We survey tram track for operators, and we need our own measuring trolley to tow behind a tram. It should record everything beside and above the track out to 8 m, one full section at least every 200 mm at 40 km/h, and also the head and gauge face of both rails. We'll build two a year ourselves, in our own shop and with local suppliers. It's a middle-priced tool: spend on the measuring, keep the rest plain.

The networks we visit have gauges of 1000, 1067, 1435, 1524 and 1676 mm, and two people must be able to change over beside the track. Curves go down to 18 m radius, and old street track twists by up to 1 in 100. The tram offers a plate with four M10 holes, 94 mm apart across and 48 mm in height, centred about 530 mm above the rail. Allow for 5 kN of pull or push there. If the tow connection breaks, the trolley must stay with the tram. Uncoupled, it has to stand on a wet 5 % grade. It mustn't connect the two rails electrically.

Keep it under 2.1 m wide and 2.3 m above the rail, with nothing but the wheels lower than 15 mm above the rail top. Aim for 260 kg, plus 50 kg of loose kit on a deck. It works outdoors in all weathers. Measuring gear and lights will draw about 230 W, and some jobs run 24 hours with no mains nearby. The data goes to a laptop in the cab. One stop, on the trolley or from the cab, must shut down everything that spins and every laser.

The designer's answer:

## What the track and the tram ask for

I size the running gear for 350 kg with the deck loaded, above the 260 kg target, because mast, generator and sliding wheels will be hard to keep light. That is 0.86 kN a wheel. For rail joints I assume 4 g, so 3.4 kN. The hitch sees 5 kN either way. At 40 km/h a 380 mm wheel turns at about 560 rpm, which is easy for sealed ball bearings.

## Four wheels that reach five gauges

Each wheel moves 338 mm between 1000 and 1676 mm. One cross tube per axle, shared by both wheels, is the obvious layout. But a carrier that stops at the centre keeps only 72 mm in an 820 mm wide frame at the widest gauge, and 3.4 kN acting 460 mm outside the mouth then makes a 22 kN couple. I put two 60 x 60 x 3 tubes side by side at each end, one per wheel. The carriers, 655 mm long at the rear and 645 mm in front, then keep 299 mm inside. Between the clamp lever, 30 mm inside the mouth, and the carrier's tail the couple is 3.4 x 490 / 269 = 6.2 kN.

The carrier is 45 x 45 x 4 S355 tube on a PTFE liner, with an adjustable gib against the straying of stock tube. A sprung 12 mm pin finds each gauge. A hand lever at 15 N m gives about 6 kN and a bolt at 20 N m about 8 kN, through a wear-steel bar relieved to bear close to the carrier's side walls.

The worst section is an index slot that lies at the socket mouth at 1676 mm: 3.4 kN x 468 mm / 5750 mm³ is about 280 MPa, and about 290 MPa with the arm's twist. S355 yields at 355, so the margin is thin. The carriers must be of S460 tube instead: 460 / 290 = 1.6, at a higher price. Whether our suppliers can get it in 45 x 45 x 4 is still to be asked. The 1.6 covers a single blow; fatigue at the slot's edges, where S460 helps little, has to be worked out too. The long arm also twists its carrier in the socket with 3.4 kN x 206.5 mm = 700 N m, which clamp and gib must share. Lever and bolt hold at most 14 kN x 16.5 mm = 231 N m, as the carrier's flat underside ends 16.5 mm from its middle; whether gib and liner bear the rest has to be calculated.

## Keeping the front wheels down

On a 1400 mm wheelbase, a twist of 1 in 100 is 14 mm. Four rigid wheels on a stiff frame would leave one hanging. A front axle on a centre pivot would level the loads, but it needs a second frame where the tow force enters, and it softens no blows.

Instead each front arm turns on a 25 mm square spindle in rubber bushes inside its carrier. The arms differ in length, 206.5 and 153.5 mm, because the cross tubes lie side by side. Four bushes on the long arm and two on the short give both wheels about 55 N/mm. The twist takes 7 mm at each front wheel, some 400 N of the 640 N the spring carries, so both stay loaded. A bronze roller in a slotted plate stops the swing at 5° each way.

## Wheels that insulate

Steel wheels would join the rails. The rims are polyamide, milled from cast rings, on aluminium discs. Polyamide swells with water, so six aluminium sleeves stand in radial slots: the rim stays centred and no thread is cut in plastic. Each hub runs on two 6206 bearings 46 mm apart. At 4 g the outer one takes 3.4 x 57 / 46 = 4.2 kN, against a static rating of 11.2 kN.

## A bar that pulls and pushes

A bar fixed rigidly to the trolley would feed every heave of the tram into the wheel loads. I use a ball joint at each end, 2700 mm apart. In an 18 m curve the bar stands about 9° to the trolley if its front end is over the track's middle, and the joints allow 30° and 35°. The 60 x 2.5 tube buckles at π² x 210 000 x 187 000 / 2700² = 53 kN, ten times the push. It splits near the middle for transport. One 8 mm steel rope runs from frame to adapter, past both joints and the splice.

## Seeing all round

A welded mast would be stiff, but every change of sensor would mean cutting it. Slotted aluminium profile lets us move things with a key, and at two a year it needs little more than a saw and drilling jigs. The mast is 80 x 80, held by two 45° braces.

Two scanners stand back to back at the rear. Each sees 190°, so together they close the circle, and their plane lies behind the rest of the equipment. At 75 Hz they give a section every 148 mm. A third leans by 40° and so catches faces that stand square to the track. A fourth hangs about 700 mm out on the near side and looks down at platform edges.

## Reading the rails

Rail heads on the wheel carriers would follow the gauge by themselves. At 1676 mm, though, the length of carrier outside the socket bends by about 2.4 mrad under its static load, which is 0.7 mm at rail height. That changes with every blow and goes straight into the gauge reading. The heads therefore have their own sliders on the mast's base beam, at the price of two more pins to set. Each holds a line laser and a camera looking 35° outward. The heads are mirror images, so both lasers lie in one cross-section and a curve shifts both rails alike, by 16.5 mm at 18 m radius.

## Power, leads and the stop

24 hours at 230 W is 5.5 kWh, about 55 kg of battery at 100 Wh/kg, and then it needs charging. A 35 kg inverter generator can be refuelled. It is far larger than the load. A small buffer battery bridges short breaks.

The 24 V supply gives 10 A, of which 8.6 A is used. A relay in a loop through the stop button, the key and the cab lead cuts scanners, floodlights and rail lasers. If the cab lead is pulled apart, the loop opens too. Leads hang in loops at both hitches and at the rail sliders, and end in pull-apart connectors at the tram.

## Standing still

In each rear arm a spring presses a rubber-lined shoe on the back of the rim with about 410 N. A star knob draws it off for a run, so a loose knob can only apply the brake. On 5 % the loaded trolley pulls with 172 N, which needs a friction of 172 x 190 / (2 x 410 x 186) = 0.21. Jacking up a rear wheel leaves one brake and doubles that, so wheel chocks must be carried. The braked rims carry half the weight and must also grip the wet rail with 172 / 1717 = 0.10, which polyamide may not give.

## Building and servicing two a year

The frame is sawn tube and laser-cut plate, welded and then painted. Our own brackets are laser-cut and folded, panels are routed plywood, and the hoods are printed in PA12. None of these needs a mould.

The frame comes first, then deck, carriers and wheels, then the generator stand, the mast on its beam, sensors and box, and last the bar. Bushes come out with their arm once the stop roller's screw is undone and the gauge pin is pulled. A gauge change needs each wheel jacked clear, and a fresh calibration.

## Against the brief

- Five gauges, changed beside the track: met by pins, levers and bolts, with a jack, wheel chocks, a spanner and a key. Strength at 1676 mm and the sockets' hold against the arms' twist are to be worked out and tested.
- Section every 200 mm: met, 148 mm. The 8 m reach on dark, wet surfaces is to be tested.
- Rail head and gauge face in an 18 m curve: to be tested.
- Curves of 18 m: not shown. The tram's overhang swings both hitches further where a curve starts or reverses; that must be checked on the tram's drawing against 30° and 35°. How the wheels run is to be tested.
- Twist of 1 in 100: met by calculation; the rubber's rate is to be tested.
- 5 kN at the hitch: met in the bar; the welded hitches are to be proof-loaded. The adapter's four 11 mm holes fit the tram's plate, at 410 + 141 - 20 = 531 mm above the rail.
- Staying with the tram: not shown if a hitch or the bar breaks, as the rope bears 38 kN but the jerk on it and its welded eyes is still to be calculated; missed if the adapter comes off. The rope ends on the adapter, so it doesn't back up the four M10 screws at the tram, and there is no breakaway brake. It must run on to a fixing on the tram's own frame, which the operator has to name.
- Wet 5 % grade: to be tested, linings and rims alike. If either slips, the chocks must hold the trolley.
- Rails kept apart electrically: met dry by the rims, with 36 mm of polyamide between disc and tread. Their resistance when wet and their wear on steel rail are to be tested.
- Width: met, 1.88 m over the rail-head hoods at the widest gauge. Height: met, 2.01 m above the rail.
- 15 mm above the rail: met at rest. The hoods clear it by 25 mm, and by about 20 mm with the front springs fully extended. Missed at 1676 mm and 4 g: the carriers bend by 3400 x 490² x 759 / (3 x 210 000 x 173 000) = 5.7 mm, which lowers the hoods by 7 and leaves about 13 with the springs extended. The hoods must end 5 mm higher, plus what the rims may wear.
- 260 kg: missed. By estimate, frame 64, carriers 38, wheels 33, mast 65, generator and stand 47, sensors 30 and bar 20 make 297 kg. A 1 kW generator of about 13 kg must replace the 35 kg one: 297 - 35 + 13 = 275 kg, plus its roof. Would you accept that?
- 50 kg on deck: met if the kit is set over the middle cross member, which then bears about 10 MPa, or 40 at 4 g. Near the deck's front and rear edges the 3 mm sheet has no support under it and would sag. An aluminium angle must stiffen each of these edges.
- 230 W: met on power, 24 V x 8.6 A = 206 W against the supply's 240 W. Its heat in the closed box is still to be worked out. 24 hours: to be tested with refuelling.
- All weathers: missed at the generator, as nothing shelters it from rain; the rest is to be tested. It must get a roof that comes down in front, where rain drives in at 40 km/h, keeps its 230 V socket dry and leaves air and exhaust free.
- Data to the cab: met as far as the tram by the Ethernet lead along the bar. The lead from its socket there to the laptop is still to be added.
- One stop for everything: missed in two points. The loop cuts the scanners with their mirrors and the rail lasers, but the generator's enclosed engine runs on, and the cab's own stop button is still to be added to the loop. The loop must also cut the engine's ignition, with a start button that bridges the cut while it is held, or an empty buffer battery would bar a restart. After a stop someone has to start it by hand before the lamps go out: with lamps and controller on the battery, 1.3 Ah / 2.3 A is half an hour at most.
- Middle price: not costed; scanners, gyroscope and generator must be priced first.

The extra platform scanner serves one side only, so the other side gets that view on a return run.

## A trolley that can still break loose

The model that follows doesn't yet have these changes. Rope, carriers, hoods, chocks, the choice of generator with its roof and engine stop, cab button and the lead to the laptop hold up its release; the deck's angles don't.

design.py (build123d, millimetres) builds the pieces and their assembly, and ends with product, the parts list, where each made piece names the folder of its shop programs. Its other words: bodies: what moves as one, the first standing still; joins: how the copies of a body hold; joints: a tree, each at 0 in the pose drawn; stops: copies that meet at the end of a range; rolls: how it runs on the floor; springs: their two ends; cables: drawn only; order: each copy with the way it comes from, and how far; show: about six seconds of the product at work; along: threaded on before the wire is fixed; carries: the load of its use; yearly: how many are made in a year; spec: the ratings, loads, sizes and flows of such a product; drives: what moves each axis; tools: tool points with their payload. Part 1 of 5:

FILE: design.py
"""Towed clearance and track measuring trolley: x runs along the track toward the mast, the flange tips stand on z = 0."""

from collections import defaultdict, namedtuple
from contextlib import contextmanager
from functools import cache
from math import asin, atan2, cos, degrees, radians, sin, sqrt, tan

from build123d import *


X, Y, Z = Vector(1, 0, 0), Vector(0, 1, 0), Vector(0, 0, 1)
NEAR, FAR = -1, 1
SIDES = (NEAR, FAR)
BASE = (Align.CENTER, Align.CENTER, Align.MIN)
PITCH = {3: 0.5, 4: 0.7, 5: 0.8, 6: 1.0, 8: 1.25, 10: 1.5, 12: 1.75, 16: 2.0}
CLEAR = {3: 3.4, 4: 4.5, 5: 5.5, 6: 6.6, 8: 9, 10: 11, 12: 13.5}
SINK = 2.24  # head of an ISO 10642 screw, in diameters

# What the stock pieces are cut to
Bore = namedtuple("Bore", "at along d depth kind", defaults=("plain",))  # plain, tapped, blind, sunk or reamed
Slot = namedtuple("Slot", "at into along length width")  # milled through a tube's wall
Bar = namedtuple("Bar", "w h length tapped cross mitres bores", defaults=((), (), (0, 0), ()))  # slotted profile along z
Tube = namedtuple("Tube", "w h wall length bores corner", defaults=((), None))  # along z; round if h is 0
Boss = namedtuple("Boss", "d height thread")
Plate = namedtuple("Plate", "t outline corner holes bores windows", defaults=((), (), ()))
Strip = namedtuple("Strip", "t radius width legs angle holes")  # legs to the outer corners; holes (leg, along, across, d)
Case = namedtuple("Case", "length width height holes screw sockets")  # a bought unit on a mounting flange


def oblong(x0, y0, x1, y1):
    return [(x0, y0), (x1, y0), (x1, y1), (x0, y1)]


def around(radius, count, start=0):
    return [(radius * cos(radians(start + 360 * k / count)), radius * sin(radians(start + 360 * k / count))) for k in range(count)]


def corners(x, y):
    return [(-x, -y), (x, -y), (x, y), (-x, y)]


def clear(points, screw):
    return [(x, y, CLEAR[screw]) for x, y in points]


def staggered(x0, y0, rows, step=32, d=6.6):
    """Spare mounting holes: the rows give the number of holes in each."""
    return [(x0 + step * (k + row % 2 / 2), y0 + row * step * 0.75, d) for row, count in enumerate(rows) for k in range(count)]


# Track and wheels. Lengths along a wheel's axis count outward from the outer face of its arm.
GAUGES = (1000, 1067, 1435, 1524, 1676)
GAUGE_STEPS = [(gauge - GAUGES[0]) / 2 for gauge in GAUGES]
GAUGE_TRAVEL = GAUGE_STEPS[-1]
AXLE_X, AXLE_Z, TREAD_R = 700, 210, 190
RIM_BACK, RIM_FACE, RIM_BORE_R, RIM_LIP_R, RIM_LIP = 33, 123, 170, 124, 18
TREAD_CONE = 1 / 20
RIM_EDGE = [(202, RIM_BACK), (AXLE_Z, 39, 8), (AXLE_Z, 50, 7), (TREAD_R + 32 * TREAD_CONE, 57, 8), (TREAD_R - 34 * TREAD_CONE, RIM_FACE, 5)]  # tram wheel for grooved rail: radius, length, rounding
DISC_D, DISC_T, PILOT_D = 304, 10, 54
WHEEL_BOLTS, RIM_SCREWS = around(50, 5, 96), around(137.5, 6)
RIM_SLOT_L, RIM_SLOT_W = 15, 12  # radial: six sleeves carry the polyamide rim, keep it centred and let it swell
RIM_SLEEVE_FLATS, RIM_SLEEVE_HEAD = 22, 4
BEARING_BORE, BEARING_D, BEARING_W = 30, 62, 16  # 6206-2RS
BEARING_Z = (24, 70)
SLEEVE_L = BEARING_Z[1] - BEARING_Z[0] - BEARING_W
HUB_BACK, HUB_D, HUB_FLANGE_D, HUB_FLANGE_T, HUB_MOUTH_D = 16, 76, 128, 16, 46
HUB_SEAT, HUB_NOSE, HUB_SHOULDER = RIM_FACE - DISC_T, RIM_FACE - 1, BEARING_Z[1] + BEARING_W
CIRCLIP_T, CIRCLIP_GROOVE_D, CIRCLIP_GROOVE_W = 2, 65, 2.15  # DIN 472
CAP_T, CAP_SKIRT = 2, 6
STUB_SPIGOT_D, STUB_SPIGOT_L, STUB_FLANGE_D, STUB_FLANGE_T, STUB_SHOULDER_D = 25, 8, 88, 12, 38
STUB_THREAD, STUB_PITCH, STUB_RELIEF, STUB_END = 20, 1.5, 3, 116
STUB_SCREWS = around(32, 4, 45)
LEAD_IN = 0.5

# Parking brake: in each rear arm a spring presses a lined shoe on the back of the rim, and a knob can only draw it off. It stands drawn off
BRAKE_R, BRAKE_RISE, BRAKE_GAP, BRAKE_THREAD, BRAKE_STUD, BRAKE_TURN = 186, 10, 2, 10, 38, 720
LINING_D, LINING_T, LINING_SEAT = 25, 4, 1
SHOE_D, SHOE_FLATS, SHOE_GUIDE, SHOE_HEAD_D, SHOE_HEAD_T, SHOE_RELIEF, SHOE_PLAY = 16, 12, 14.5, 28, 4, 2.5, 0.5
SHOE_FACE = RIM_BACK - BRAKE_GAP - LINING_T + LINING_SEAT
BRAKE_SPRING, BRAKE_SPRING_FREE, BRAKE_SPRING_COILS = Tube(24, 0, 3.5, SHOE_FACE - SHOE_HEAD_T), 33, 3  # 410 N on the rim, which is 1.7 kN on each wheel bearing
KNOB_D, KNOB_HUB_D, KNOB_H = 50, 22, 32  # DIN 6336

# Chassis
TUBE, WALL, TOW_WALL, RAIL_Y, CHASSIS_TOP = 60, 2.5, 3, 380, 360
CHASSIS_Z, HALF_WIDTH = CHASSIS_TOP - TUBE / 2, RAIL_Y + TUBE / 2
SOCKET_X, SOCKET_HALF = (490, 550), HALF_WIDTH  # one cross tube for each wheel
FRONT_X, REAR_X, REAR_W, TONGUE_END = -830, 790, 80, -1260
SIDE_BLOCK_X, SIDE_BLOCK_L, SIDE_BLOCK_BOLTS = (-415, 250), 85, (20, 65)
DECK_HALF, DECK_T, COUPLER_X = 400, 3, 95
BALLAST_STRAP_W = 45
EYE_ROD, EYE_BEND_R, EYE_LEG, LASHING_FLAT, LASHING_X, LASHING_Y = 12, 20, 20, BALLAST_STRAP_W + 1, -25, 362  # welded eyes for the ballast's strap and the safety rope
BALLAST_POST = Tube(45, 0, 2, 200, [Bore((22.5, 0, 8), -X, 6, 4)])  # stands in the ballast wheels' hubs, and drains at its foot
FRAME_BUSH = Tube(14, 0, 2.5, TUBE + 8)
RIVET_NUT_D, RIVET_NUT_L, RIVET_NUT_PLAIN = 9, 14, 5
DECK_SCREW_X = (-300, COUPLER_X - 55, COUPLER_X + 55, 370)
BEAM_BOLTS = [(REAR_X - 20, y) for y in (-250, 250)]
MAST_BOLTS = [(REAR_X - 20, y) for y in (-20, 20)]  # through the frame and the base beam into the mast's rear cores
MID_RAIL_HALF = SOCKET_X[0] - TUBE / 2
SOCKET_EDGE = SOCKET_X[1] + TUBE / 2
SCRAPER_X, SCRAPER_L, SCRAPER_TILT = -400, 110, 40  # keeps the near front wheel's flange clean
SCRAPER = Plate(4, [(-15, -15, 10), (SCRAPER_L, -5), (SCRAPER_L, 5), (-15, 15, 10)], 2, clear([(0, 0)], 8))

# Gauge slides. In a socket's section x points to its neighbour and y up; the _Y sizes count outward from the track's centre.
# The carrier lies in the lined corner of floor and neighbour's wall. A gib, set by four screws, takes up what the two stock tubes stray
ARM_Y, ARM_T = 428, 15
CARRIER_W, CARRIER_WALL, CARRIER_CORNER, CARRIER_L = 45, 4, 6, 655
SOCKET_BORE, LINER_T, LINER_START, LINER_H = TUBE - 2 * TOW_WALL, 1, 100, 46
CARRIER_SHIFT = (SOCKET_BORE - CARRIER_W) / 2 - LINER_T  # down, and toward the neighbour
CARRIER_END = ARM_Y - CARRIER_L
GIB_T, GIB_H, GIB_PLAY, GIB_Y, GIB_PITCH = 4, 40, 0.1, (125, 320), 24  # it can go back by 2.9, and the tubes stray by 1.7
GIB_THREAD, GIB_SCREW_L, DIMPLE_D, DIMPLE_DEPTH = 8, 25, 8.2, 1.5
GIB_FACE = CARRIER_SHIFT - CARRIER_W / 2 - GIB_PLAY
GIB_SCREWS = [(y, way * GIB_PITCH / 2) for y in GIB_Y for way in (-1, 1)]  # outward, and up from the carrier's middle
CLAMP_Y, LOCK_Y, GAUGE_PIN_Y = 380, 222, 282
CLAMP_BOSS, CLAMP_STUD, CLAMP_TURN = Boss(32, 45, 12), 60, 60  # a hand gives the lever 15 N m, which is 6 kN
LOCK_BOSS, LOCK_BOLT_L = Boss(32, 20, 12), 35  # tightened to 20 N m, which is 8 kN
PRESSURE_T, PRESSURE_W, PRESSURE_Y, PRESSURE_EAR, PRESSURE_EAR_L = 6, 34, (196, 408), 5, 12  # lever and bolt bear on this bar, whose ears keep it straight
PRESSURE_RELIEF_W, PRESSURE_RELIEF = 26, 0.5  # so that it stands over the carrier's side walls and not on the middle of its top
PLUNGER_THREAD, PLUNGER_H, PLUNGER_NOSE, PIN_D, PIN_OUT, PIN_PULL = 20, 30, 9, 12, 8, 10  # its nose keeps the pressure bar in place
PLUNGER_BOSS, STOP_BOSS = Boss(32, 16, PLUNGER_THREAD), Boss(20, 10, 8)
OVERTRAVEL = 2  # past the narrowest and the widest gauge, so that the pin drops in before a stop is met
STOP_Y = CARRIER_END - OVERTRAVEL - STOP_BOSS.thread / 2  # going in, the carrier's tail meets a screw
STOP_LUG_Y = PRESSURE_Y[0] - GAUGE_TRAVEL - OVERTRAVEL  # going out, a lug on its top meets the pressure bar
LONG_REACH, SHORT_REACH = AXLE_X - SOCKET_X[0] - CARRIER_SHIFT, AXLE_X - SOCKET_X[1] + CARRIER_SHIFT
ARM_DROP = CHASSIS_Z - CARRIER_SHIFT - AXLE_Z

# Front suspension: each arm's spindle twists in rubber bushes, which a spacer tube keeps apart between a thrust washer and an end washer
SPINDLE_W, SPINDLE_CORNER, SPINDLE_END, SPINDLE_OUT, SPINDLE_THREAD, SPINDLE_SCREW_L = 25, 1, 114, 5, 10, 25
SPINDLE_L = ARM_Y + ARM_T + SPINDLE_OUT - SPINDLE_END
SPRING_BUSH, BUSH_ROOM = Tube(38, 38, 7, 45, corner=8), 48  # 65 Shore A; squeezed to 6 mm it fills its room, and gives 10.7 N m a degree
BUSHES_AN_END = {LONG_REACH: 2, SHORT_REACH: 1}  # twice the rubber on the long arm gives both wheels about 55 N/mm
SPRING_SAG, SPRING_SWING = {LONG_REACH: 3.1, SHORT_REACH: 4.6}, 5  # degrees under the trolley's weight, and from there to either stop
THRUST_T, THRUST_D, THRUST_BORE = 2, 60, 35
MOUTH_Y = ARM_Y - THRUST_T
# A roller on the arm runs in a slot of the plate on the carrier's mouth: the slot's ends are the stops, and the roller's flange keeps the wheel at gauge
STOP_PLATE_T, STOP_PLATE_HALF, MOUTH_LEAD, MOUTH_ANGLE = 8, 34, 2, 30
ROLLER_REACH, ROLLER_ANGLE, ROLLER_SLOT_W = 85, 45, 28
ROLLER_D, ROLLER_FLANGE_D, ROLLER_FLANGE_T, ROLLER_PLAY, END_FLOAT = 25, 44, 5.5, 0.1, 0.3
ROLLER_L = THRUST_T + STOP_PLATE_T + END_FLOAT
SHOULDER_D, SHOULDER_L, SHOULDER_THREAD, SHOULDER_STUD = 16, 16, 12, 18  # ISO 7379


def vent(length):
    return [Bore((0, -TUBE / 2, length / 2), Y, 6, 6)]  # lets the welding fumes out


def bolt_way(at, along):
    """For a welded bush, through which a screw passes the closed tube"""
    return Bore(at, along, FRAME_BUSH.w + 0.25, TUBE + 4)


def frame_tube(length, bores=None, w=TUBE, wall=WALL):
    return Tube(w, TUBE, wall, length, vent(length) if bores is None else bores)


def mid_rail(side):
    return frame_tube(2 * MID_RAIL_HALF, [*[Bore((0, TUBE / 2, MID_RAIL_HALF + x), -Y, RIVET_NUT_D, 8) for x in DECK_SCREW_X],
                                          *[bolt_way((-side * TUBE / 2, 0, MID_RAIL_HALF + x + dx), side * X) for x in SIDE_BLOCK_X for dx in SIDE_BLOCK_BOLTS]])


NEAR_MID_RAIL, FAR_MID_RAIL = mid_rail(NEAR), mid_rail(FAR)
FRONT_RAIL = frame_tube(-FRONT_X - TUBE / 2 - SOCKET_EDGE)
REAR_RAIL = frame_tube(REAR_X - REAR_W / 2 - SOCKET_EDGE)
FRONT_MEMBER = frame_tube(2 * HALF_WIDTH, [], wall=TOW_WALL)
MID_MEMBER = frame_tube(2 * RAIL_Y - TUBE, wall=2)
REAR_MEMBER = frame_tube(2 * HALF_WIDTH, [bolt_way((REAR_X - x, -TUBE / 2, HALF_WIDTH + y), Y) for x, y in BEAM_BOLTS + MAST_BOLTS] + vent(HALF_WIDTH), REAR_W)
TONGUE = frame_tube(FRONT_X - TUBE / 2 - TONGUE_END, [], wall=TOW_WALL)
SOCKET = frame_tube(2 * SOCKET_HALF, [*[Bore((CARRIER_SHIFT, TUBE / 2, SOCKET_HALF + y), -Y, CLEAR[12], 10) for y in (CLAMP_Y, LOCK_Y)],
                                      Bore((CARRIER_SHIFT, TUBE / 2, SOCKET_HALF + GAUGE_PIN_Y), -Y, PLUNGER_THREAD + 1, 8),
                                      Bore((-TUBE / 2, -CARRIER_SHIFT, SOCKET_HALF + STOP_Y), X, CLEAR[STOP_BOSS.thread], 10),
                                      *[Bore((-TUBE / 2, up - CARRIER_SHIFT, SOCKET_HALF + y), X, CLEAR[GIB_THREAD], 10) for y, up in GIB_SCREWS]], wall=TOW_WALL)  # its seam lies behind the gib
LINER_MIDDLE, LINER_BACK = (LINER_START + SOCKET_HALF) / 2, GIB_FACE - GIB_T - LINER_T
LINER = Strip(LINER_T, 2, SOCKET_HALF - LINER_START, (LINER_H, SOCKET_BORE / 2 - LINER_BACK, LINER_H), 90,
              [(0, LINER_H - LINER_T - CARRIER_W / 2 - up, LINER_MIDDLE - y, GIB_THREAD + 0.5) for y, up in GIB_SCREWS])  # the gib's screws keep it in place
GIB = Plate(GIB_T, oblong(GIB_Y[0] - 15, -GIB_H / 2, SOCKET_HALF, GIB_H / 2), 3)
GIB_BOSS = Plate(8, corners(10, GIB_H / 2), 3, (), [Bore((0, way * GIB_PITCH / 2, 8), -Z, GIB_THREAD, 8, "tapped") for way in (-1, 1)])
PRESSURE_EDGE = [(PRESSURE_W / 2 + ear, end + way * along - GAUGE_PIN_Y) for end, way in zip(PRESSURE_Y, (1, -1))
                 for ear, along in [(PRESSURE_EAR, 0), (PRESSURE_EAR, PRESSURE_EAR_L), (0, PRESSURE_EAR_L + PRESSURE_EAR)][::way]]
PRESSURE_BAR = Plate(PRESSURE_T, PRESSURE_EDGE + [(-x, y) for x, y in PRESSURE_EDGE[::-1]], 2, [(0, 0, PLUNGER_THREAD + 0.5)])
STOP_LUG = Plate(5, oblong(-10, -16, 10, 0), 1)
REAR_CARRIER = Tube(CARRIER_W, CARRIER_W, CARRIER_WALL, CARRIER_L, corner=CARRIER_CORNER)
FRONT_CARRIER = REAR_CARRIER._replace(length=CARRIER_L - THRUST_T - STOP_PLATE_T)
INDEX_SLOTS = [Slot((0, CARRIER_W / 2, GAUGE_PIN_Y - step - CARRIER_END), -Y, X, PIN_D + 4, PIN_D + 0.3) for step in GAUGE_STEPS]  # they lie across, so that the pin can't bind
SPINDLE_BORES = [Bore((0, 0, 0), Z, SPINDLE_THREAD, SPINDLE_SCREW_L, "blind")]
MOUTH = (0, 0, CARRIER_W - 2 * CARRIER_WALL, CARRIER_W - 2 * CARRIER_WALL, CARRIER_CORNER - CARRIER_WALL, ROLLER_ANGLE)
STOP_PLATE = Plate(STOP_PLATE_T, oblong(-STOP_PLATE_HALF, -STOP_PLATE_HALF, ROLLER_REACH + ROLLER_FLANGE_D / 2 + 2, STOP_PLATE_HALF), 28, windows=[MOUTH])
ROLLER_SLOT = Slot((ROLLER_REACH, 0, 0), Z, Y, ROLLER_D + 2 * ROLLER_REACH * tan(radians(SPRING_SWING)), ROLLER_SLOT_W)
THRUST_WASHER = Plate(THRUST_T, THRUST_D, 0, [(0, 0, THRUST_BORE)])


def spacer_ends(reach):
    return SPINDLE_END + BUSHES_AN_END[reach] * BUSH_ROOM, MOUTH_Y - BUSHES_AN_END[reach] * BUSH_ROOM


def bush_spacer(reach):
    """Its holes clear the gauge pin's tip"""
    start, end = spacer_ends(reach)
    return Tube(32, 32, 3, end - start, [Bore((0, 16, GAUGE_PIN_Y - step - start), -Y, PIN_D + 8, 4) for step in GAUGE_STEPS[:2]], 5)


LONG_ARM_SPACER, SHORT_ARM_SPACER = bush_spacer(LONG_REACH), bush_spacer(SHORT_REACH)


def drop_arm(reach, tail, belly):
    outline = [(-tail, -45), *belly, (reach - 22, -ARM_DROP - 45, 40), (reach + 45, -ARM_DROP - 45, 40), (reach + 45, -ARM_DROP + 28, 40), (36, 36), (-tail, 36)]
    return Plate(ARM_T, outline, 12, clear([(reach + x, y - ARM_DROP) for x, y in STUB_SCREWS], 10), [Bore((reach, -ARM_DROP, ARM_T), -Z, STUB_SPIGOT_D, ARM_T, "reamed")])


def front_arm(reach):
    """The spindle's square hole is turned by the sag, so that the trolley stands level. It is welded on the outer face only"""
    arm, (roller,) = drop_arm(reach, 36, [(5, -45)]), around(ROLLER_REACH, 1, -ROLLER_ANGLE)
    return arm._replace(bores=[*arm.bores, Bore((*roller, ARM_T), -Z, SHOULDER_THREAD, ARM_T, "tapped")], windows=[(0, 0, SPINDLE_W + 0.2, SPINDLE_W + 0.2, 0.6, SPRING_SAG[reach])])


def brake_at(reach):
    return reach - BRAKE_R * cos(radians(BRAKE_RISE)), BRAKE_R * sin(radians(BRAKE_RISE)) - ARM_DROP


def rear_arm_plate(reach):
    """A window in its belly guides the brake shoe and keeps it from turning"""
    x, y = brake_at(reach)
    arm = drop_arm(reach, 50, [(x - 24, y - 22, 16), (reach / 2, y - 22)])
    return arm._replace(holes=[*arm.holes, (0.4 * reach, -62, 44)], windows=[(x, y, SHOE_D + SHOE_PLAY, SHOE_FLATS + SHOE_PLAY, 3)])


LONG_ARM, SHORT_ARM, LONG_REAR_ARM, SHORT_REAR_ARM = (arm(reach) for arm in (front_arm, rear_arm_plate) for reach in (LONG_REACH, SHORT_REACH))
DECK = Plate(DECK_T, corners(DECK_HALF, DECK_HALF), 10, clear([(x, side * RAIL_Y) for x in DECK_SCREW_X for side in SIDES], 6) + [(0, 0, BALLAST_POST.w + 11)], (),
             [*[(way * 125, 0, 170, 340, 70) for way in (-1, 1)],  # drains under the ballast
              *[(LASHING_X, side * LASHING_Y, LASHING_FLAT + 2 * EYE_BEND_R + EYE_ROD + 10, EYE_ROD + 10, 10) for side in SIDES]])
# The radar hangs under the deck and looks back and down at the track bed, 40 degrees below level
RADAR_TILT, RADAR_DROP, RADAR_BEND_Z, RADAR_HOLES = 40, 90, CHASSIS_TOP - TUBE - 4, [(-49, -20), (49, 20)]
RADAR_BRACKET = Strip(4, 4, 70, (56, RADAR_DROP + 62), RADAR_TILT, [(1, RADAR_DROP + x, -y, CLEAR[8]) for x, y in RADAR_HOLES])
RADAR_TIE_Y = 100
BALLAST_D, BALLAST_FLANGE_D, BALLAST_H, STRAP_T = 500, 560, 102, 2

# Hitches and drawbar. Lengths along the bar count forward from the ball at the trolley.
HITCH, DRAWBAR_L, DRAWBAR_RISE = Vector(-1330, 0, 410), 2700, 3
BALL_BORE, BALL_D, BALL_W, BALL_RING_W, BALL_SPHERE = 20, 42, 25, 16, 35.5  # GEG20ET-2RS
EYE_W, EYE_T, EYE_L, EYE_LIP_D, EYE_SEAT_D = 60, 20, 130, 38, BALL_D - 0.02
JAW_GAP, JAW_L, JAW_T, FLANGE_T = 47, 130, 10, 10
BUSH_D, BUSH_COLLAR_D, BUSH_COLLAR_T = 25, 32, 3
BALL_PLAY = 0.5  # on each side, for what the jaws stray in welding; they are welded on a spacer and reamed in one pass afterwards
BUSH_L, BUSH_BORE = JAW_GAP / 2 + JAW_T - BALL_W / 2 - BALL_PLAY, BALL_BORE + 0.1
PIN_HEAD_D, PIN_HEAD_T, PIN_GRIP, PIN_TIP, LINCH_D = 44, 6, JAW_GAP + 2 * (JAW_T + BUSH_COLLAR_T), 14, 6
PIN_FLAT = BUSH_COLLAR_D / 2 + 0.5
LINCH_Z = PIN_GRIP + LINCH_D / 2 + 0.5
FLANGE_BOLTS = corners(47, 24)
BAR_D, BAR_START, BAR_JOINT, BAR_CAP_T = 60, JAW_L + 2 * FLANGE_T, 1480, 8
SLEEVE_W, SLEEVE_WALL, SLEEVE_HALF, SPLICE_BOLTS = 65, 2, 120, (40, 95)
MARKER_X, MARKER_PITCH, MARKER_T = 175, 40, 16
TRAM_SOCKETS = [(-18, 62), (18, 62)]
ROPE_D, ROPE_EYE_Y, ROPE_EYE_DROP = 8, -100, 72  # one safety rope from the frame to the adapter, 38 kN
CHEEK = Plate(6, [(0, 0), (140, 0), (140, 60), (65, 155), (0, 155)], 6)
JAW = Plate(JAW_T, [(-EYE_W / 2, -EYE_W / 2, 29), (JAW_L, -EYE_W / 2, 1), (JAW_L, EYE_W / 2, 1), (-EYE_W / 2, EYE_W / 2, 29)], 0, (), [Bore((0, 0, JAW_T), -Z, BUSH_D, JAW_T, "reamed")])
FLANGE = Plate(FLANGE_T, corners(64, 42), 10, clear(FLANGE_BOLTS, 10))
ADAPTER_FLANGE = FLANGE._replace(outline=[(-64, -42), (-36, -ROPE_EYE_DROP - 14), (36, -ROPE_EYE_DROP - 14), (64, -42), (64, 42), (36, 82), (-36, 82), (-64, 42)],
                                 bores=[Bore((x, y, 0), Z, 16, FLANGE_T, "gland") for x, y in TRAM_SOCKETS])
PIN_KEEPER = Plate(JAW_T, oblong(PIN_FLAT + 0.3, -15, PIN_FLAT + 20, 15), 2)
BAR_CAP = Plate(BAR_CAP_T, 70, 0)
STOP_RING_T, STOP_RING_FALL, STOP_RING_EDGE = BUSH_L - JAW_T, 1.8, 4  # its cone leads the ball in between the bushes, and stops the eye at 10 degrees
REAR_TUBE_L, FRONT_TUBE_L = BAR_JOINT - BAR_START, DRAWBAR_L - EYE_L - BAR_CAP_T - BAR_JOINT
CRUSH_BUSH = Tube(16, 0, 2.5, SLEEVE_W - 2 * SLEEVE_WALL - 0.4)
CRUSH_BORES = [Bore((BAR_D / 2, 0, z), -X, CRUSH_BUSH.w + 0.25, BAR_D + 4) for z in SPLICE_BOLTS]
BAR_DRAIN_D, BAR_DRAIN_EDGE = 6, 12  # rain that gets in at the splice runs out under the bar's low end, clear of the flange's weld
REAR_TUBE = Tube(BAR_D, 0, WALL, REAR_TUBE_L, [*CRUSH_BORES, Bore((0, BAR_D / 2, REAR_TUBE_L - BAR_DRAIN_EDGE), -Y, BAR_DRAIN_D, 2 * WALL)])
FRONT_TUBE = Tube(BAR_D, 0, WALL, FRONT_TUBE_L, CRUSH_BORES)
SPLICE_X = [way * x for way in (-1, 1) for x in SPLICE_BOLTS]
SPLICE_SLEEVE = Tube(SLEEVE_W, SLEEVE_W, SLEEVE_WALL, 2 * SLEEVE_HALF, [Bore((SLEEVE_W / 2, 0, SLEEVE_HALF + x), -X, 10.2, SLEEVE_W + 4) for x in SPLICE_X])
MARKER_SCREWS = [(way * MARKER_X + end * MARKER_PITCH / 2, -8) for way in (-1, 1) for end in (-1, 1)]
LAMP_PLATE = Plate(4, oblong(-345, -45, 345, 33), 5, clear([(x, 0) for x in SPLICE_X], 10) + clear(MARKER_SCREWS, 4))
BEACON_FOOT, BEACON_TOP, BEACON_X, BEACON_PITCH = 10, 68, 55, 70
BEACON_BRACKET = Strip(4, 4, 124, (BEACON_TOP - BEACON_FOOT, 90), 90, [(0, -BEACON_FOOT, 0, BAR_D + 12), *[(0, z - BEACON_FOOT, y, CLEAR[10]) for y, z in FLANGE_BOLTS if z > 0],
                                                                    *[(1, BEACON_X, side * BEACON_PITCH / 2, CLEAR[6]) for side in SIDES]])
TIE_X = (450, 890, 1950, 2200, 2400)

# Slotted profile of the 40 mm system with 8 mm slots
GRID, CORE_D, END_THREAD, PROFILE_R = 40, 6.8, 25, 4
SLOT = [(4, 0), (4, 4.5), (10, 4.5), (10, 8.3), (5.5, 12.8)]  # half a slot: across, depth
HOLLOW = [(8, 2), (8, 9.1), (13.5, 14.6)]  # half the hollow between two slots: across, depth
CORNER_HOLE_D, CORNER_HOLE_IN = 6.6, 5
NUT_L, NUT_TOP, NUT_BOTTOM, SLOT_DEPTH = 22, 4.5, 11.5, SLOT[-1][1]
GUIDE_NUT_L, TONGUE_W, TONGUE_OUT = 36, 7.9, 3.5  # its tongue stands in the slots of both profiles
CONNECTOR_T, CONNECTOR_L, KEY_HOLE_D = 3.5, 20, 7.5  # standard fastening set

# Mast and head
MAST_X, MAST_FOOT, MAST_TOP, PLATE_T = 750, CHASSIS_TOP + 80, 1790, 8
MAST_FRONT, MAST_BACK = MAST_X - GRID, MAST_X + GRID
BASE_HALF, POST_Y, POST_Z = 370, 350, (80, 550)
POST_X = MAST_BACK + 3 * GRID
SLIDER_Z, SLIDER_CLAMPS, SLIDER_PIN_Y = {NEAR: CHASSIS_TOP + 60, FAR: CHASSIS_TOP + 20}, (10, 195), 150  # clamps and pin lie beyond the centre line
SLIDER_RELIEF = 0.9  # milled off both broad faces of each slider, which so runs clear of the frame and of its fellow
LOCATING_D, LOCATING_L, LOCATING_PULL = 6, 110, 20  # finds each gauge in a hole of the base beam
POST_SCREW_Z = 270
HEAD_X, HEAD_END, CROSS_HALF, YOKE_END = 610, 1010, 340, -720
HEAD_Z, HEAD_TOP = MAST_TOP + GRID, MAST_TOP + 2 * GRID
YOKE_BOLTS = [(HEAD_X + dx, y) for dx in (-20, 20) for y in (-240, 240)]
BOOM_X, BOOM_Y, BOOM_Z = (300, 1040), -600, HEAD_TOP + 3 * GRID
OUTRIGGER_X, OUTRIGGER_L, OUTRIGGER_BEND_Y, SIDE_SCANNER_X = (935, 1015), 160, -705, 845
REAR_ARM_Z, REAR_ARM_END, REAR_SCANNER_X, REAR_SCANNER_Z = 1475, 1075, 1090, 1672
SCANNER_W, SCANNER_D, SCANNER_H, SCANNER_BASE, SCANNER_CAP, SCANNER_SPINE = 160, 152, 185, 80, 12, 28  # SICK LMS511
SCANNER_AXIS = SCANNER_D - SCANNER_W / 2
SCANNER_BACK_HOLES, SCANNER_SIDE_HOLES = [(x, z) for x in (-60, 60) for z in (30, 130)], [(17, 90), (17, 130)]
SCANNER_PLUGS = {"power": ((-35, 40, 0), -Z), "data": ((35, 40, 0), -Z)}
NOSE, NOSE_TILT, LOW_SCANNER_BACK = (969, 553), 40, 115
CORES = corners(GRID / 2, GRID / 2)

MAST = Bar(80, 80, MAST_TOP - MAST_FOOT, ("start",), [("x", y, REAR_ARM_Z - MAST_FOOT) for y in (-20, 20)])
BASE_BEAM = Bar(80, 80, 2 * BASE_HALF, bores=[*[Bore((x, GRID, BASE_HALF + y), -Y, CLEAR[8], 2 * GRID) for x, y in CORES],
                                              *[Bore((-GRID, SLIDER_Z[side] - CHASSIS_TOP - GRID, BASE_HALF + side * (step - SLIDER_PIN_Y)), X, LOCATING_D, GRID / 2) for side in SIDES for step in GAUGE_STEPS]])
HEAD_BEAM = Bar(80, 80, HEAD_END - HEAD_X - GRID, ("start", "end"))
CROSS_BEAM = Bar(80, 80, 2 * CROSS_HALF, (), [("x", z, CROSS_HALF + y) for y, z in CORES])
YOKE_BEAM = Bar(80, 80, CROSS_HALF - YOKE_END, (), [("y", HEAD_X - x, y - YOKE_END) for x, y in YOKE_BOLTS])
BOOM = Bar(80, 80, BOOM_X[1] - BOOM_X[0], (), [("x", z, x - BOOM_X[0]) for x in OUTRIGGER_X for z in (-20, 20)])
OUTRIGGER = Bar(40, 120, OUTRIGGER_L, ("start",))
SIDE_BLOCK = Bar(80, 80, SIDE_BLOCK_L)
NOSE_BLOCK = Bar(80, 80, 80, ("start", "end"))
CHEEK_SPACER = Bar(40, 80, SCANNER_W, ("start", "end"), [("x", z, SCANNER_W / 2 + y) for y, z in CORES[::2]])
REAR_ARM = Bar(80, 40, REAR_ARM_END - MAST_BACK, ("start",))
DROP_POST = Bar(80, 40, POST_Z[1] - POST_Z[0], (), [("x", 0, z - POST_Z[0]) for z in SLIDER_Z.values()])
RAIL_SLIDER = Bar(80, 40, BASE_HALF + SLIDER_CLAMPS[1] + GRID / 2,
                  bores=[*[Bore((GRID, 0, BASE_HALF + y), -X, CLEAR[8], 2 * GRID) for y in SLIDER_CLAMPS],
                         *[Bore((way * GRID, 0, BASE_HALF + SLIDER_PIN_Y), -way * X, d, GRID) for way, d in ((-1, LOCATING_D), (1, CLEAR[LOCATING_D]))]])
SLIDER_PLATE = Plate(PLATE_T, oblong(SLIDER_CLAMPS[0] - 15, -15, SLIDER_CLAMPS[1] + 15, 15), 4, clear([(y, 0) for y in SLIDER_CLAMPS], 8) + clear([(SLIDER_PIN_Y, 0)], LOCATING_D))

# Braces: s runs up along them and n square to them, both from the chassis centre on the floor
BRACE_ANGLE, BRACE_Y = 45, 300
S = Vector(cos(radians(BRACE_ANGLE)), 0, sin(radians(BRACE_ANGLE)))
N = Vector(-S.Z, 0, S.X)
BRACE_N = Vector(HEAD_X - GRID, 0, MAST_TOP).dot(N)  # the upper face meets the cross beam's lower edge
BRACE_S = [(z - (BRACE_N - GRID / 2) * N.Z) / S.Z for z in (CHASSIS_TOP, MAST_TOP)]
STRUT_S = Vector(MAST_FRONT, 0, MAST_FOOT).dot(S) - GRID / 2  # the upper face meets the base beam's upper edge
STRUT_FOOT_N = (MAST_FRONT - STRUT_S * S.X) / N.X
BOX_BAR_S, BOX_BAR_HALF, BOX_STOP_Y, LUG_BOLTS = (725, 955), 390, 140, (45, 90)
BRACE = Bar(40, 40, BRACE_S[1] - BRACE_S[0], (), [("x", 0, STRUT_S - BRACE_S[0])], (-BRACE_ANGLE, -BRACE_ANGLE))
STRUT = Bar(40, 40, BRACE_N - GRID - STRUT_FOOT_N, ("start",), (), (0, -BRACE_ANGLE))
UPPER_BOX_BAR = Bar(40, 40, 2 * BOX_BAR_HALF)
LOWER_BOX_BAR = Bar(40, 40, 2 * BOX_BAR_HALF, (), [("x", 0, BOX_BAR_HALF + side * y) for side in SIDES for y in (BOX_STOP_Y, BRACE_Y)])
BOX_STOP = Bar(40, 40, 285, ("start",))
STRAP_LEG, STRAP_HOLES = 78, (20, 60)
BRACE_STRAP = Strip(4, 5, GRID, (STRAP_LEG, STRAP_LEG), BRACE_ANGLE, [(leg, reach if leg else STRAP_LEG - reach, 0, CLEAR[8]) for leg in (0, 1) for reach in STRAP_HOLES])
BRACE_TIE_S, MAST_TIE_Z, COIL_AT = (1130, 1300, 1470), (1300, 1392), Vector(-230, -335, 772)
BRACE_LUG = Plate(6, [(-26, 0, 1), (26, 0, 1), (90, 64, 8), (64, 90, 8)], 0, clear([(s * S.X, s * S.Z) for s in LUG_BOLTS], 8))

# Plates on the mast: x counts from the mast's axis, y is the height over the plate's own foot
NOSE_AT = (NOSE[0] - MAST_X, NOSE[1] - MAST_FOOT)
NOSE_BOLTS = [(NOSE_AT[0] + x, NOSE_AT[1] + y) for x, y in around(GRID / sqrt(2), 4, 45 - NOSE_TILT)]
FOOT_GUSSET_BOLTS = [(20, 30), (20, 150), (20, 265)]
FOOT_GUSSET = Plate(PLATE_T, [(3, 1), (120, 1), (190, 55), (245, 55), (276, 92), (262, 124), (150, 195), (72, 290), (3, 290)], 10,
                    clear(FOOT_GUSSET_BOLTS + NOSE_BOLTS, 8) + staggered(52, 40, (3, 3, 4, 3, 4, 3, 3, 2, 2, 1)))
HEAD_GUSSET_Z, HEAD_GUSSET_BOLTS = 1620, [(-20, 22), (20, 22), (-20, 120), (20, 120), (-50, 190), (80, 190), (-50, 230), (80, 230)]
HEAD_GUSSET = Plate(PLATE_T, [(-40, 0), (45, 0), (45, 100), (100, 168), (100, 248), (-66, 248), (-66, 160), (-40, 125)], 6, clear(HEAD_GUSSET_BOLTS, 8))
CHEEK_AT = (1000, REAR_ARM_Z + GRID / 2)
CHEEK_BOLTS = [(HEAD_END + 20 - CHEEK_AT[0], HEAD_Z + z - CHEEK_AT[1]) for z in (-20, 20)] + [(REAR_ARM_END - x - CHEEK_AT[0], 20) for x in (20, 60)]
CHEEK_SCREWS = [(REAR_SCANNER_X + z - CHEEK_AT[0], REAR_SCANNER_Z + way * (y + 1) - CHEEK_AT[1]) for y, z in SCANNER_SIDE_HOLES for way in (-1, 1)]
HEAD_CAMERA_AT, HEAD_CAMERA_PITCH = (46, 265), 32
HEAD_CAMERA_SCREWS = [(HEAD_CAMERA_AT[0] + way * HEAD_CAMERA_PITCH / 2, HEAD_CAMERA_AT[1]) for way in (-1, 1)]
SCANNER_CHEEK = Plate(PLATE_T, [(0, 2), (82, 2), (132, 60), (160, 123), (247, 146, 28), (247, 208, 28), (140, 227), (132, 290), (65, 373), (0, 373)], 12,
                      clear(CHEEK_BOLTS, 8) + clear(CHEEK_SCREWS + HEAD_CAMERA_SCREWS, 6) + staggered(20, 68, (3, 3, 4, 3, 4, 3, 4, 3)))
LOW_PLATE_BOLTS = [(x, LOW_SCANNER_BACK + y) for x, y in CORES]
LOW_PLATE = Plate(10, oblong(-SCANNER_W / 2, 5, SCANNER_W / 2, SCANNER_H - 5), 10, clear(SCANNER_BACK_HOLES, 6), [Bore((x, y, 10), -Z, 8, 10, "sunk") for x, y in LOW_PLATE_BOLTS])
SIDE_BRACKET_X, SIDE_SCANNER_DROP, SIDE_BRACKET_BOLTS = 945, 92, (45, 78)
SIDE_BRACKET = Strip(5, 6, 190, (95, 172), 45, [*[(0, 95 - y, x - SIDE_BRACKET_X, CLEAR[8]) for x in OUTRIGGER_X for y in SIDE_BRACKET_BOLTS],
                                                *[(1, SIDE_SCANNER_DROP + y, SIDE_SCANNER_X + z - SIDE_BRACKET_X, CLEAR[6]) for y, z in SCANNER_BACK_HOLES]])
ANTENNA_X, ANTENNA_BOLTS = 1010, [(-120, -20), (-120, 20)]
ANTENNA_PLATE = Plate(PLATE_T, oblong(-138, -50, 50, 50), 12, clear(ANTENNA_BOLTS, 8), [Bore((0, 0, 0), Z, 10, PLATE_T, "sunk")])
ROOF_X, ROOF_POSTS = 805, [(-40, 20), (40, -20)]
ROOF_POST = Tube(20, 0, 5, 115)
ROOF = Plate(4, corners(108, 150), 12, clear(ROOF_POSTS, 8))
GYRO_PLATE_Z, GYRO_PLATE_BOLTS = 605, [(-20, 25), (-20, 155)]
CONTROLLER_AT, GYRO_AT, UNIT_SCREWS = (-185, 110), (-85, 110), [(0, -44), (0, 44)]
GYRO_PLATE = Plate(PLATE_T, oblong(-245, 0, 0, 180), 6, clear(GYRO_PLATE_BOLTS, 8) + clear([(u + x, v + y) for u, v in (CONTROLLER_AT, GYRO_AT) for x, y in UNIT_SCREWS], 6)
                   + [(x, y, CLEAR[6]) for x in (-225, -205, -160, -135, -110, -60) for y in range(20 + x % 10 * 3, 170, 30)])
FLOOD_W, FLOOD_REACH, FLOOD_Z, FLOOD_TILT = 110, 95, (1368, 1238), (0, 15)
LAMP_YOKE = Strip(3, 3, 26, (FLOOD_REACH + 13, FLOOD_W + 6, FLOOD_REACH + 13), 90, [(0, 13, 0, CLEAR[6]), (2, FLOOD_REACH, 0, CLEAR[6]), *[(1, FLOOD_W / 2 + 3 + y, 0, CLEAR[8]) for y in (-20, 20)]])
TAIL_LAMP_Y, TAIL_LAMP_L, TAIL_LAMP_PITCH = 200, 280, 200

# Rail heads. The housing's x runs along the rail, y up its outer wall and z from that wall toward the track's centre.
# It hangs by a sloping seat, so that the optics look outward at the rail from 50 inside the gauge face and 70 above the head:
# they see the gauge face and the whole head, also where an 18 m curve shifts them by 17.
# The near head is the far one's mirror image: both lasers lie in one cross-section, so that a curve shifts both rails alike and the gauge reads true
RAIL_HEAD_X, RAIL_HEAD_Y, RAIL_PLATE_Z, HEAD_TILT = 1003, 436, 152, 35  # the seat's outer edge
HOUSING_L, HOUSING_H, HOUSING_D, HOUSING_WALL, HOUSING_FLOOR = 120, 110, 48, 8, 6
ROOM_L, ROOM_H, ROOM_R = HOUSING_L - 2 * HOUSING_WALL, 66, 14
ROOM_Y = HOUSING_WALL + ROOM_H / 2
HOUSING_SEAT = Plane((0, 2 * ROOM_Y, 0), x_dir=X, z_dir=Y.rotate(Axis.X, -HEAD_TILT))
CORD_D, CORD_OUT, CORD_GROOVE_W, CORD_GROOVE_DEPTH = 2, 2.6, 2.7, 1.5  # O-ring squeezed by a quarter
OPTIC_Z, LASER_AT, CAMERA_AT, CAMERA_TILT = 24, (39, 42), (-26, 48), 28
OPTIC_SCREWS = [(LASER_AT[0], LASER_AT[1] + y) for y in (-10, 10)] + [(CAMERA_AT[0] - y * sin(radians(CAMERA_TILT)), CAMERA_AT[1] + y * cos(radians(CAMERA_TILT))) for y in (-8, 8)]
WINDOW_X, WINDOW_L, WINDOW_W, WINDOW_DEPTH, GLASS_T, GLASS_LAP = 17, 60, 28, 12, 3, 5
COVER_SCREWS = [(x, ROOM_Y + y) for x, y in corners(HOUSING_L / 2 - 6, ROOM_Y - 6)]
HOUSING_SCREWS, HOUSING_THREAD = [(x, -inward) for x in (-35, 35) for inward in (16, 38)], 10  # on the seat
HOUSING_BORES = [*[Bore((x, y, HOUSING_D), -Z, 4, 10, "blind") for x, y in COVER_SCREWS], *[Bore((x, y, HOUSING_FLOOR), -Z, CLEAR[4], HOUSING_FLOOR) for x, y in OPTIC_SCREWS]]
HOUSING_TOP_BORES = [Bore(HOUSING_SEAT.from_local_coords(at), -HOUSING_SEAT.z_dir, 5, HOUSING_THREAD, "blind") for at in HOUSING_SCREWS]
HEAD_GLAND_AT = (5, 52)
HEAD_COVER = Plate(4, oblong(-HOUSING_L / 2, 0, HOUSING_L / 2, 2 * ROOM_Y), 4, clear(COVER_SCREWS, 4), [Bore((*HEAD_GLAND_AT, 4), -Z, 12, 4, "gland")])
HOOD_Y, HOOD_Z, HOOD_WALL, HOOD_TOP, HOOD_FOOT = 420, 45, 3, (156, 170), (178, 182)  # sizes along and across the track
HOOD_SCREWS = [(RAIL_HEAD_X + x, y) for x, y in ((-50, 562), (-17, 562), (17, 562), (50, 562), (-50, 445), (50, 445))]
HOOD_DROP, HOOD_ROOF = RAIL_PLATE_Z + PLATE_T - HOOD_Z, HOOD_WALL + 1
HOOD_END_SCREWS = [(115, -20), (135, -72), (130, -100)]  # outward, and up the end wall from the roof
HOOD_STIFFENER = Plate(4, oblong(103, -110, 145, -11), 6, (), [Bore((x, y, 4), -Z, 4, 4, "tapped") for x, y in HOOD_END_SCREWS])  # inside each end wall
SHOCK_AT = (1030, 362)
SHOCK_SENSOR = Case(44, 40, 28, [(-30, 0), (30, 0)], 5, [((0, 0, 28), Z)])
RAIL_PLATE_BRACKETS = [(POST_X + 60, POST_Y), (POST_X - 20, POST_Y + 40)]


def handed(side, at):
    """A place in the far housing, as it lies in that side's."""
    return side * at[0], *at[1:]


def rail_plate(side):
    """The two sides differ by the face that is countersunk. x and y count from the outer edge of the housing's seat."""
    def here(x, y):
        return x - RAIL_HEAD_X, side * (y - RAIL_HEAD_Y)
    outline = [here(x, y) for x, y in ((870, 372), (952, 372), (952, 330), (1070, 330), (1070, 575), (936, 575), (936, 414), (870, 414))]
    tapped = [(8, RAIL_PLATE_BRACKETS), (5, HOOD_SCREWS), (5, [(SHOCK_AT[0] + x, SHOCK_AT[1]) for x, _ in SHOCK_SENSOR.holes])]
    return Plate(PLATE_T, outline, 2, (), [*[Bore((*here(*p), PLATE_T), -Z, d, PLATE_T, "tapped") for d, points in tapped for p in points],
                                           *[Bore((x, side * y, PLATE_T), -Z, 5, PLATE_T, "sunk") for x, y in HOUSING_SCREWS]])


NEAR_RAIL_PLATE, FAR_RAIL_PLATE = rail_plate(NEAR), rail_plate(FAR)

# Generator and its stand: x counts from the stand's middle
STAND_X, STAND_HALF, STAND_Y, PLY, FLOOR_T, SHELF_Z = -740, 320, 180, 12, 3, 758
STAND_Z = CHASSIS_TOP + FLOOR_T
STAND_H = SHELF_Z - STAND_Z
POST_CORES = [(x, side * (STAND_Y - 20)) for x in (20 - STAND_HALF, 60 - STAND_HALF, STAND_HALF - 20) for side in SIDES]
STAND_BRACKET_HOLES = [(STAND_HALF - 20, side * (STAND_Y + PLY + 60)) for side in SIDES]
EARTH_STUD = (STAND_HALF - 20, 100)
STAND_FLOOR = Plate(FLOOR_T, [(x, side * y) for side in SIDES for x, y in [(-STAND_HALF, 195), (275, 195), (275, 278), (STAND_HALF + PLY, 278)][::-side]], 8,
                    clear(POST_CORES + STAND_BRACKET_HOLES, 8) + clear([EARTH_STUD], 6), (), [(-205, -85, 150, 90, 15), (-205, 85, 150, 90, 15), (50, 0, 200, 330, 20), (225, 0, 70, 260, 15)])
FRONT_POST, REAR_POST = Bar(80, 40, STAND_H, ("start", "end")), Bar(40, 40, STAND_H, ("start", "end"))
PANEL_BOLTS = [(x - STAND_HALF, z) for x in (20, 60) for z in (60, 230, 326)] + [(STAND_HALF - 20, 326)]
PANEL_MARKER, PANEL_SOCKET, SOCKET_PITCH = (-13, 368), (225, 200), 50
PANEL_SCREWS = [(x + way * pitch / 2, z) for (x, z), pitch in ((PANEL_MARKER, MARKER_PITCH), (PANEL_SOCKET, SOCKET_PITCH)) for way in (-1, 1)]
FAR_PANEL = Plate(PLY, oblong(-STAND_HALF, 0, STAND_HALF, STAND_H), 2, clear(PANEL_BOLTS + [(STAND_HALF - 20, 60)], 8), (),
                  [(20, STAND_H / 2, 400, 230, 40)])  # reaches the earth stud and the nuts under the shelf
NEAR_PANEL = FAR_PANEL._replace(holes=FAR_PANEL.holes + clear(PANEL_SCREWS, 4), windows=())
END_PANEL_BOLTS = [(side * (STAND_Y - 20), z) for side in SIDES for z in (110, 290)]
ANCHOR_BOLTS = [(0, STAND_H - drop) for drop in (40, 85)]
END_PANEL = Plate(PLY, oblong(-STAND_Y - PLY, 0, STAND_Y + PLY, STAND_H), 2, clear(END_PANEL_BOLTS + ANCHOR_BOLTS, 8))
GENERATOR_X, GENERATOR_W, GENERATOR_CORNER = -12, 336, 34  # Honda EU30i; what follows counts from its middle on the shelf
GENERATOR_TOP = [(205, 442), (-236, 402)]
GENERATOR_SIDE = [(-265, 15), (265, 15), (265, 250), *GENERATOR_TOP, (-265, 190)]
GENERATOR_RED = [(-219, 64), (52, 86), (150, 120), (164, 181), (138, 460), (-183, 460)]
GENERATOR_WHEEL, GENERATOR_WHEEL_R, GENERATOR_PLUG = (162, 65), 65, (-298, -110, 370)
GENERATOR_ARCH_Y, GENERATOR_FEET, GENERATOR_FOOT_D = GENERATOR_W / 2 - 44, [(-200, side * 110) for side in SIDES], 44
# Under the set one chock takes its feet and one lies between its wheels, so that the strap has only to hold it down
CHOCK_PLAY, STRAP_EYE_X = 1, -285

FRONT_CHOCK_BOLTS, REAR_CHOCK_BOLTS = ([(x, side * y) for side in SIDES] for x, y in ((-250, 60), (GENERATOR_WHEEL[0], 96)))
FRONT_CHOCK = Plate(PLY, [(x, side * y) for side in SIDES for x, y in [(-320, 30), (-240, 152), (-155, 152)][::-side]], 12, clear([(STRAP_EYE_X, 0)], 10),
                    [Bore((x, y, PLY), -Z, 8, PLY, "sunk") for x, y in FRONT_CHOCK_BOLTS],
                    [(x, y, GENERATOR_FOOT_D + 2 * CHOCK_PLAY, GENERATOR_FOOT_D + 4 * CHOCK_PLAY, GENERATOR_FOOT_D / 2) for x, y in GENERATOR_FEET])
REAR_CHOCK = Plate(PLY, [(GENERATOR_WHEEL[0] + x, y) for x, y in corners(35, GENERATOR_ARCH_Y - CHOCK_PLAY)], 4, (), [Bore((x, y, PLY), -Z, 8, PLY, "sunk") for x, y in REAR_CHOCK_BOLTS])
# The strap pulls both its anchors in line: an eye bolt in front, and behind a steel band on the end panel, which reaches up past the hot air outlets
STRAP_W, HOOK_WIRE, HOOK_R, HOOK_L = 25, 6, 8.5, 40
STRAP_EYE_R, STRAP_EYE_BAR, STRAP_EYE_Z, STRAP_EYE_STUD = 17.5, 10, 24, 40
ANCHOR_T, ANCHOR_W, ANCHOR_TILT, ANCHOR_BEND_Z, ANCHOR_LEGS, ANCHOR_HOLE, ANCHOR_HOLE_D = 2, 30, 17.5, 1, (115, 206), 188, 12
STRAP_ANCHOR = Strip(ANCHOR_T, 2, ANCHOR_W, ANCHOR_LEGS, ANCHOR_TILT, [*[(0, ANCHOR_LEGS[0] - ANCHOR_BEND_Z - PLY - STAND_H + z, 0, CLEAR[8]) for _, z in ANCHOR_BOLTS], (1, ANCHOR_HOLE, 0, ANCHOR_HOLE_D)])
ANCHOR_BEND = Vector(STAND_HALF + PLY + ANCHOR_T - GENERATOR_X, 0, ANCHOR_BEND_Z)
SHELF_BOLTS, SHELF_X, SHELF_HALF = POST_CORES[:2] + POST_CORES[4:], (-400, STAND_HALF + 25), 208
SHELF_EDGE = [(SHELF_X[0], SHELF_HALF, 8), (SHELF_X[1], SHELF_HALF, 8), (SHELF_X[1], ANCHOR_W / 2 + 7, 4), (STAND_HALF + PLY, ANCHOR_W / 2 + 7, 6)]  # notched for the band
SHELF = Plate(PLY, [(x, side * y, r) for side in SIDES for x, y, r in SHELF_EDGE[::-side]], 0,
              clear(SHELF_BOLTS + [(GENERATOR_X + x, y) for x, y in FRONT_CHOCK_BOLTS + REAR_CHOCK_BOLTS], 8) + clear([(GENERATOR_X + STRAP_EYE_X, 0)], 10), (),
              [(GENERATOR_X, 0, 440, 140, 40)])  # spilt fuel drains away

# Electronics box: x up the braces
BOX_L, BOX_W, BOX_H, LID_H, BOX_WALL, BOX_BOSS = 230, 320, 140, 90, 4, 14
BOX_S = BOX_BAR_S[0] + GRID / 2 + BOX_L / 2
BOX_BOLTS = [(BOX_BAR_S[1] - BOX_S, side * 100) for side in SIDES]
LID_SCREWS = corners(BOX_L / 2 - 13, BOX_W / 2 - 13)
GLAND_Y, GLAND_Z, SWITCH_X, SWITCH_Z, VENT_AT = (-72, -24, 24, 72), 120, (-40, 40), 100, (-BOX_L / 2, 100, 60)
TRAY_SCREWS = [(x, y) for x in (-92, 62) for y in (-65, 55)]
UNIT_X, SUPPLY_Y, BATTERY_Y, BREAKER_Y, BOARD_Y = -15, -100, -30, 24, 98
SUPPLY = Case(124, 39, 117, [(-70, 0), (70, 0)], 4, [((x, 0, 117), Z) for x in (-30, 10, 35)])
BATTERY = Case(100, 48, 108, [(-58, 0), (58, 0)], 4, [((10, 0, 108), Z)])
BREAKER = Case(84, 36, 70, [(-50, 0), (50, 0)], 4, [((-28, 0, 70), Z), ((28, 0, 70), Z)])
BOARD_L, BOARD_W, BOARD_T, BOARD_HOLE_D, STANDOFF_H, STANDOFF_D, HEADER_H = 140, 70, 1.6, 3.2, 12, 4.2, 12
BOARD_HOLES = corners(BOARD_L / 2 - 5, BOARD_W / 2 - 5)
BOARD_PLUGS, HEADER_PITCH = {"lasers": (-35, -26), "lamps": (2, -26), "sensors": (50, -26), "stop": (0, 26), "supply": (50, 26)}, 5.08
TRAY_T, TRAY_EARTH = 6, (-91, 0)
TRAY = Plate(TRAY_T, oblong(-102, -134, 72, 134), 14, clear(TRAY_SCREWS, 5),
             [*[Bore((UNIT_X + x, y, TRAY_T), -Z, 4, TRAY_T, "tapped") for unit, y in ((SUPPLY, SUPPLY_Y), (BATTERY, BATTERY_Y), (BREAKER, BREAKER_Y)) for x, _ in unit.holes],
              *[Bore((UNIT_X + x, BOARD_Y + y, TRAY_T), -Z, STANDOFF_D, TRAY_T) for x, y in BOARD_HOLES], Bore((*TRAY_EARTH, TRAY_T), -Z, 6, TRAY_T, "tapped")])

# Cased units on the profiles: x along the profile, z away from it
PLUG_D, PLUG_L = 14, 14  # M12 plug in its socket
JUNCTION_Z, SWITCH_BOX_Z, CAMERA_Z, REAR_CAMERA_Z, RCD_S, DISTRIBUTOR_S = 1471, 885, 1105, 973, 405, {NEAR: 120, FAR: 360}
JUNCTION_BOX = Case(84, 116, 50, [(-54, -20), (54, 20)], 8, [((x, side * 58, 28), side * Y) for side in SIDES for x in (-27, -9, 9, 27)])
JUNCTION_INLET, INLET_D = ((JUNCTION_BOX.length / 2, -15, 27), X), 26  # 7/8 inch power plug, 12 A
NETWORK_SWITCH = Case(226, 76, 50, [(-125, 20), (125, -20)], 8, [*[((x, 38, 28), Y) for x in range(-98, 100, 28)], ((113, 10, 28), X)])
MAST_CAMERA = Case(76, 76, 130, [(-50, -20), (50, 20)], 8, [((0, 38, 25), Y)])
REAR_CAMERA = Case(74, 70, 42, [(-49, -20), (49, 20)], 8, [((0, 35, 22), Y)])
RADAR = Case(74, 70, 36, RADAR_HOLES, 8, [((0, -35, 20), -Y)])
RCD = Case(186, 56, 52, [(-118, 0), (118, 0)], 8, [((way * 93, 0, 32), way * X) for way in (-1, 1)])
DISTRIBUTOR = Case(200, 60, 36, [(-112, 0), (112, 0)], 8, [((x, y, 36), Z) for x in (-72, -24, 24, 72) for y in (-15, 15)])
TERMINAL_S, TERMINAL_DROP = (385, 1065), 43
TERMINAL_BOX = Case(110, 64, 40, [(way * 35, -TERMINAL_DROP) for way in (-1, 1)], 8, [((way * 55, -12, 16), way * X) for way in (-1, 1)])
COUPLER = Case(60, 36, 14, [(-55, 0), (55, 0)], 6, [])
COUPLER_D, COUPLER_L, COUPLER_Z = 50, 84, 31


# ---------------------------------------------------------------- features that many pieces share

def drill(bores):
    """Takes the holes out of the piece that is being built; threads stand at their major diameter."""
    for at, along, d, depth, kind in bores:
        with Locations(Plane(at, z_dir=along)):
            Cylinder((CLEAR[d] if kind == "sunk" else d) / 2, depth, align=BASE, mode=Mode.SUBTRACT)
            if kind == "sunk":
                Cone(SINK * d / 2, d / 2, (SINK - 1) * d / 2, align=BASE, mode=Mode.SUBTRACT)
            if kind == "blind":
                Cylinder((d - PITCH[d]) / 2, depth + 4 * PITCH[d], align=BASE, mode=Mode.SUBTRACT)


def rounded_outline(points, corner):
    """A polygon with round corners; a point's third number is its own radius."""
    turn = sum(a[0] * b[1] - b[0] * a[1] for a, b in zip(points, points[1:] + points[:1]))
    with BuildSketch() as outline:
        Polygon(*[p[:2] for p in (points if turn > 0 else points[::-1])], align=None)
        for x, y, *own in points:
            if radius := own[0] if own else corner:
                fillet(outline.vertices().sort_by_distance((x, y, 0))[0], radius)
    return outline.sketch


def grid_lines(size):
    return [GRID * (k + 0.5) - size / 2 for k in range(size // GRID)]


def profile_walls(w, h):
    """The outline of a slotted profile, its hollows, and its round holes as (x, y, d)."""
    def turned(points, quarter):
        return [((x, y), (-y, x), (-x, -y), (y, -x))[quarter] for x, y in points]
    outline = []
    for quarter, (along, across) in enumerate(((w, h), (h, w)) * 2):
        edge = [(-along / 2, -across / 2)]
        for middle in grid_lines(along):
            edge += [(middle - t, depth - across / 2) for t, depth in SLOT] + [(middle + t, depth - across / 2) for t, depth in SLOT[::-1]]
        points = turned(edge, quarter)
        outline += [(*points[0], PROFILE_R), *points[1:]]
    if min(w, h) > GRID:
        arm = [(w / 2 - depth, t) for t, depth in HOLLOW] + [(17, HOLLOW[-1][0])]
        hollows = [[p for quarter in range(4) for p in turned(arm + [(y, x) for x, y in arm[::-1]], quarter)]]
    else:
        half = [(t, depth - GRID / 2) for t, depth in HOLLOW] + [(t, GRID / 2 - depth) for t, depth in HOLLOW[::-1]]
        hollows = [turned([(x + middle + GRID / 2, y) for x, y in half + turned(half, 2)], int(h > w)) for middle in grid_lines(max(w, h))[:-1]]
    holes = [(x, y, CORE_D) for x in grid_lines(w) for y in grid_lines(h)] + [(x, y, CORNER_HOLE_D) for x, y in corners(w / 2 - CORNER_HOLE_IN, h / 2 - CORNER_HOLE_IN)]
    return outline, hollows, holes


@cache
def profile_section(w, h):
    outline, hollows, holes = profile_walls(w, h)
    with BuildSketch() as section:
        add(rounded_outline(outline, 0))
        for hollow in hollows:
            Polygon(*hollow, align=None, mode=Mode.SUBTRACT)
        for x, y, d in holes:
            with Locations((x, y)):
                Circle(d / 2, mode=Mode.SUBTRACT)
    return section.sketch
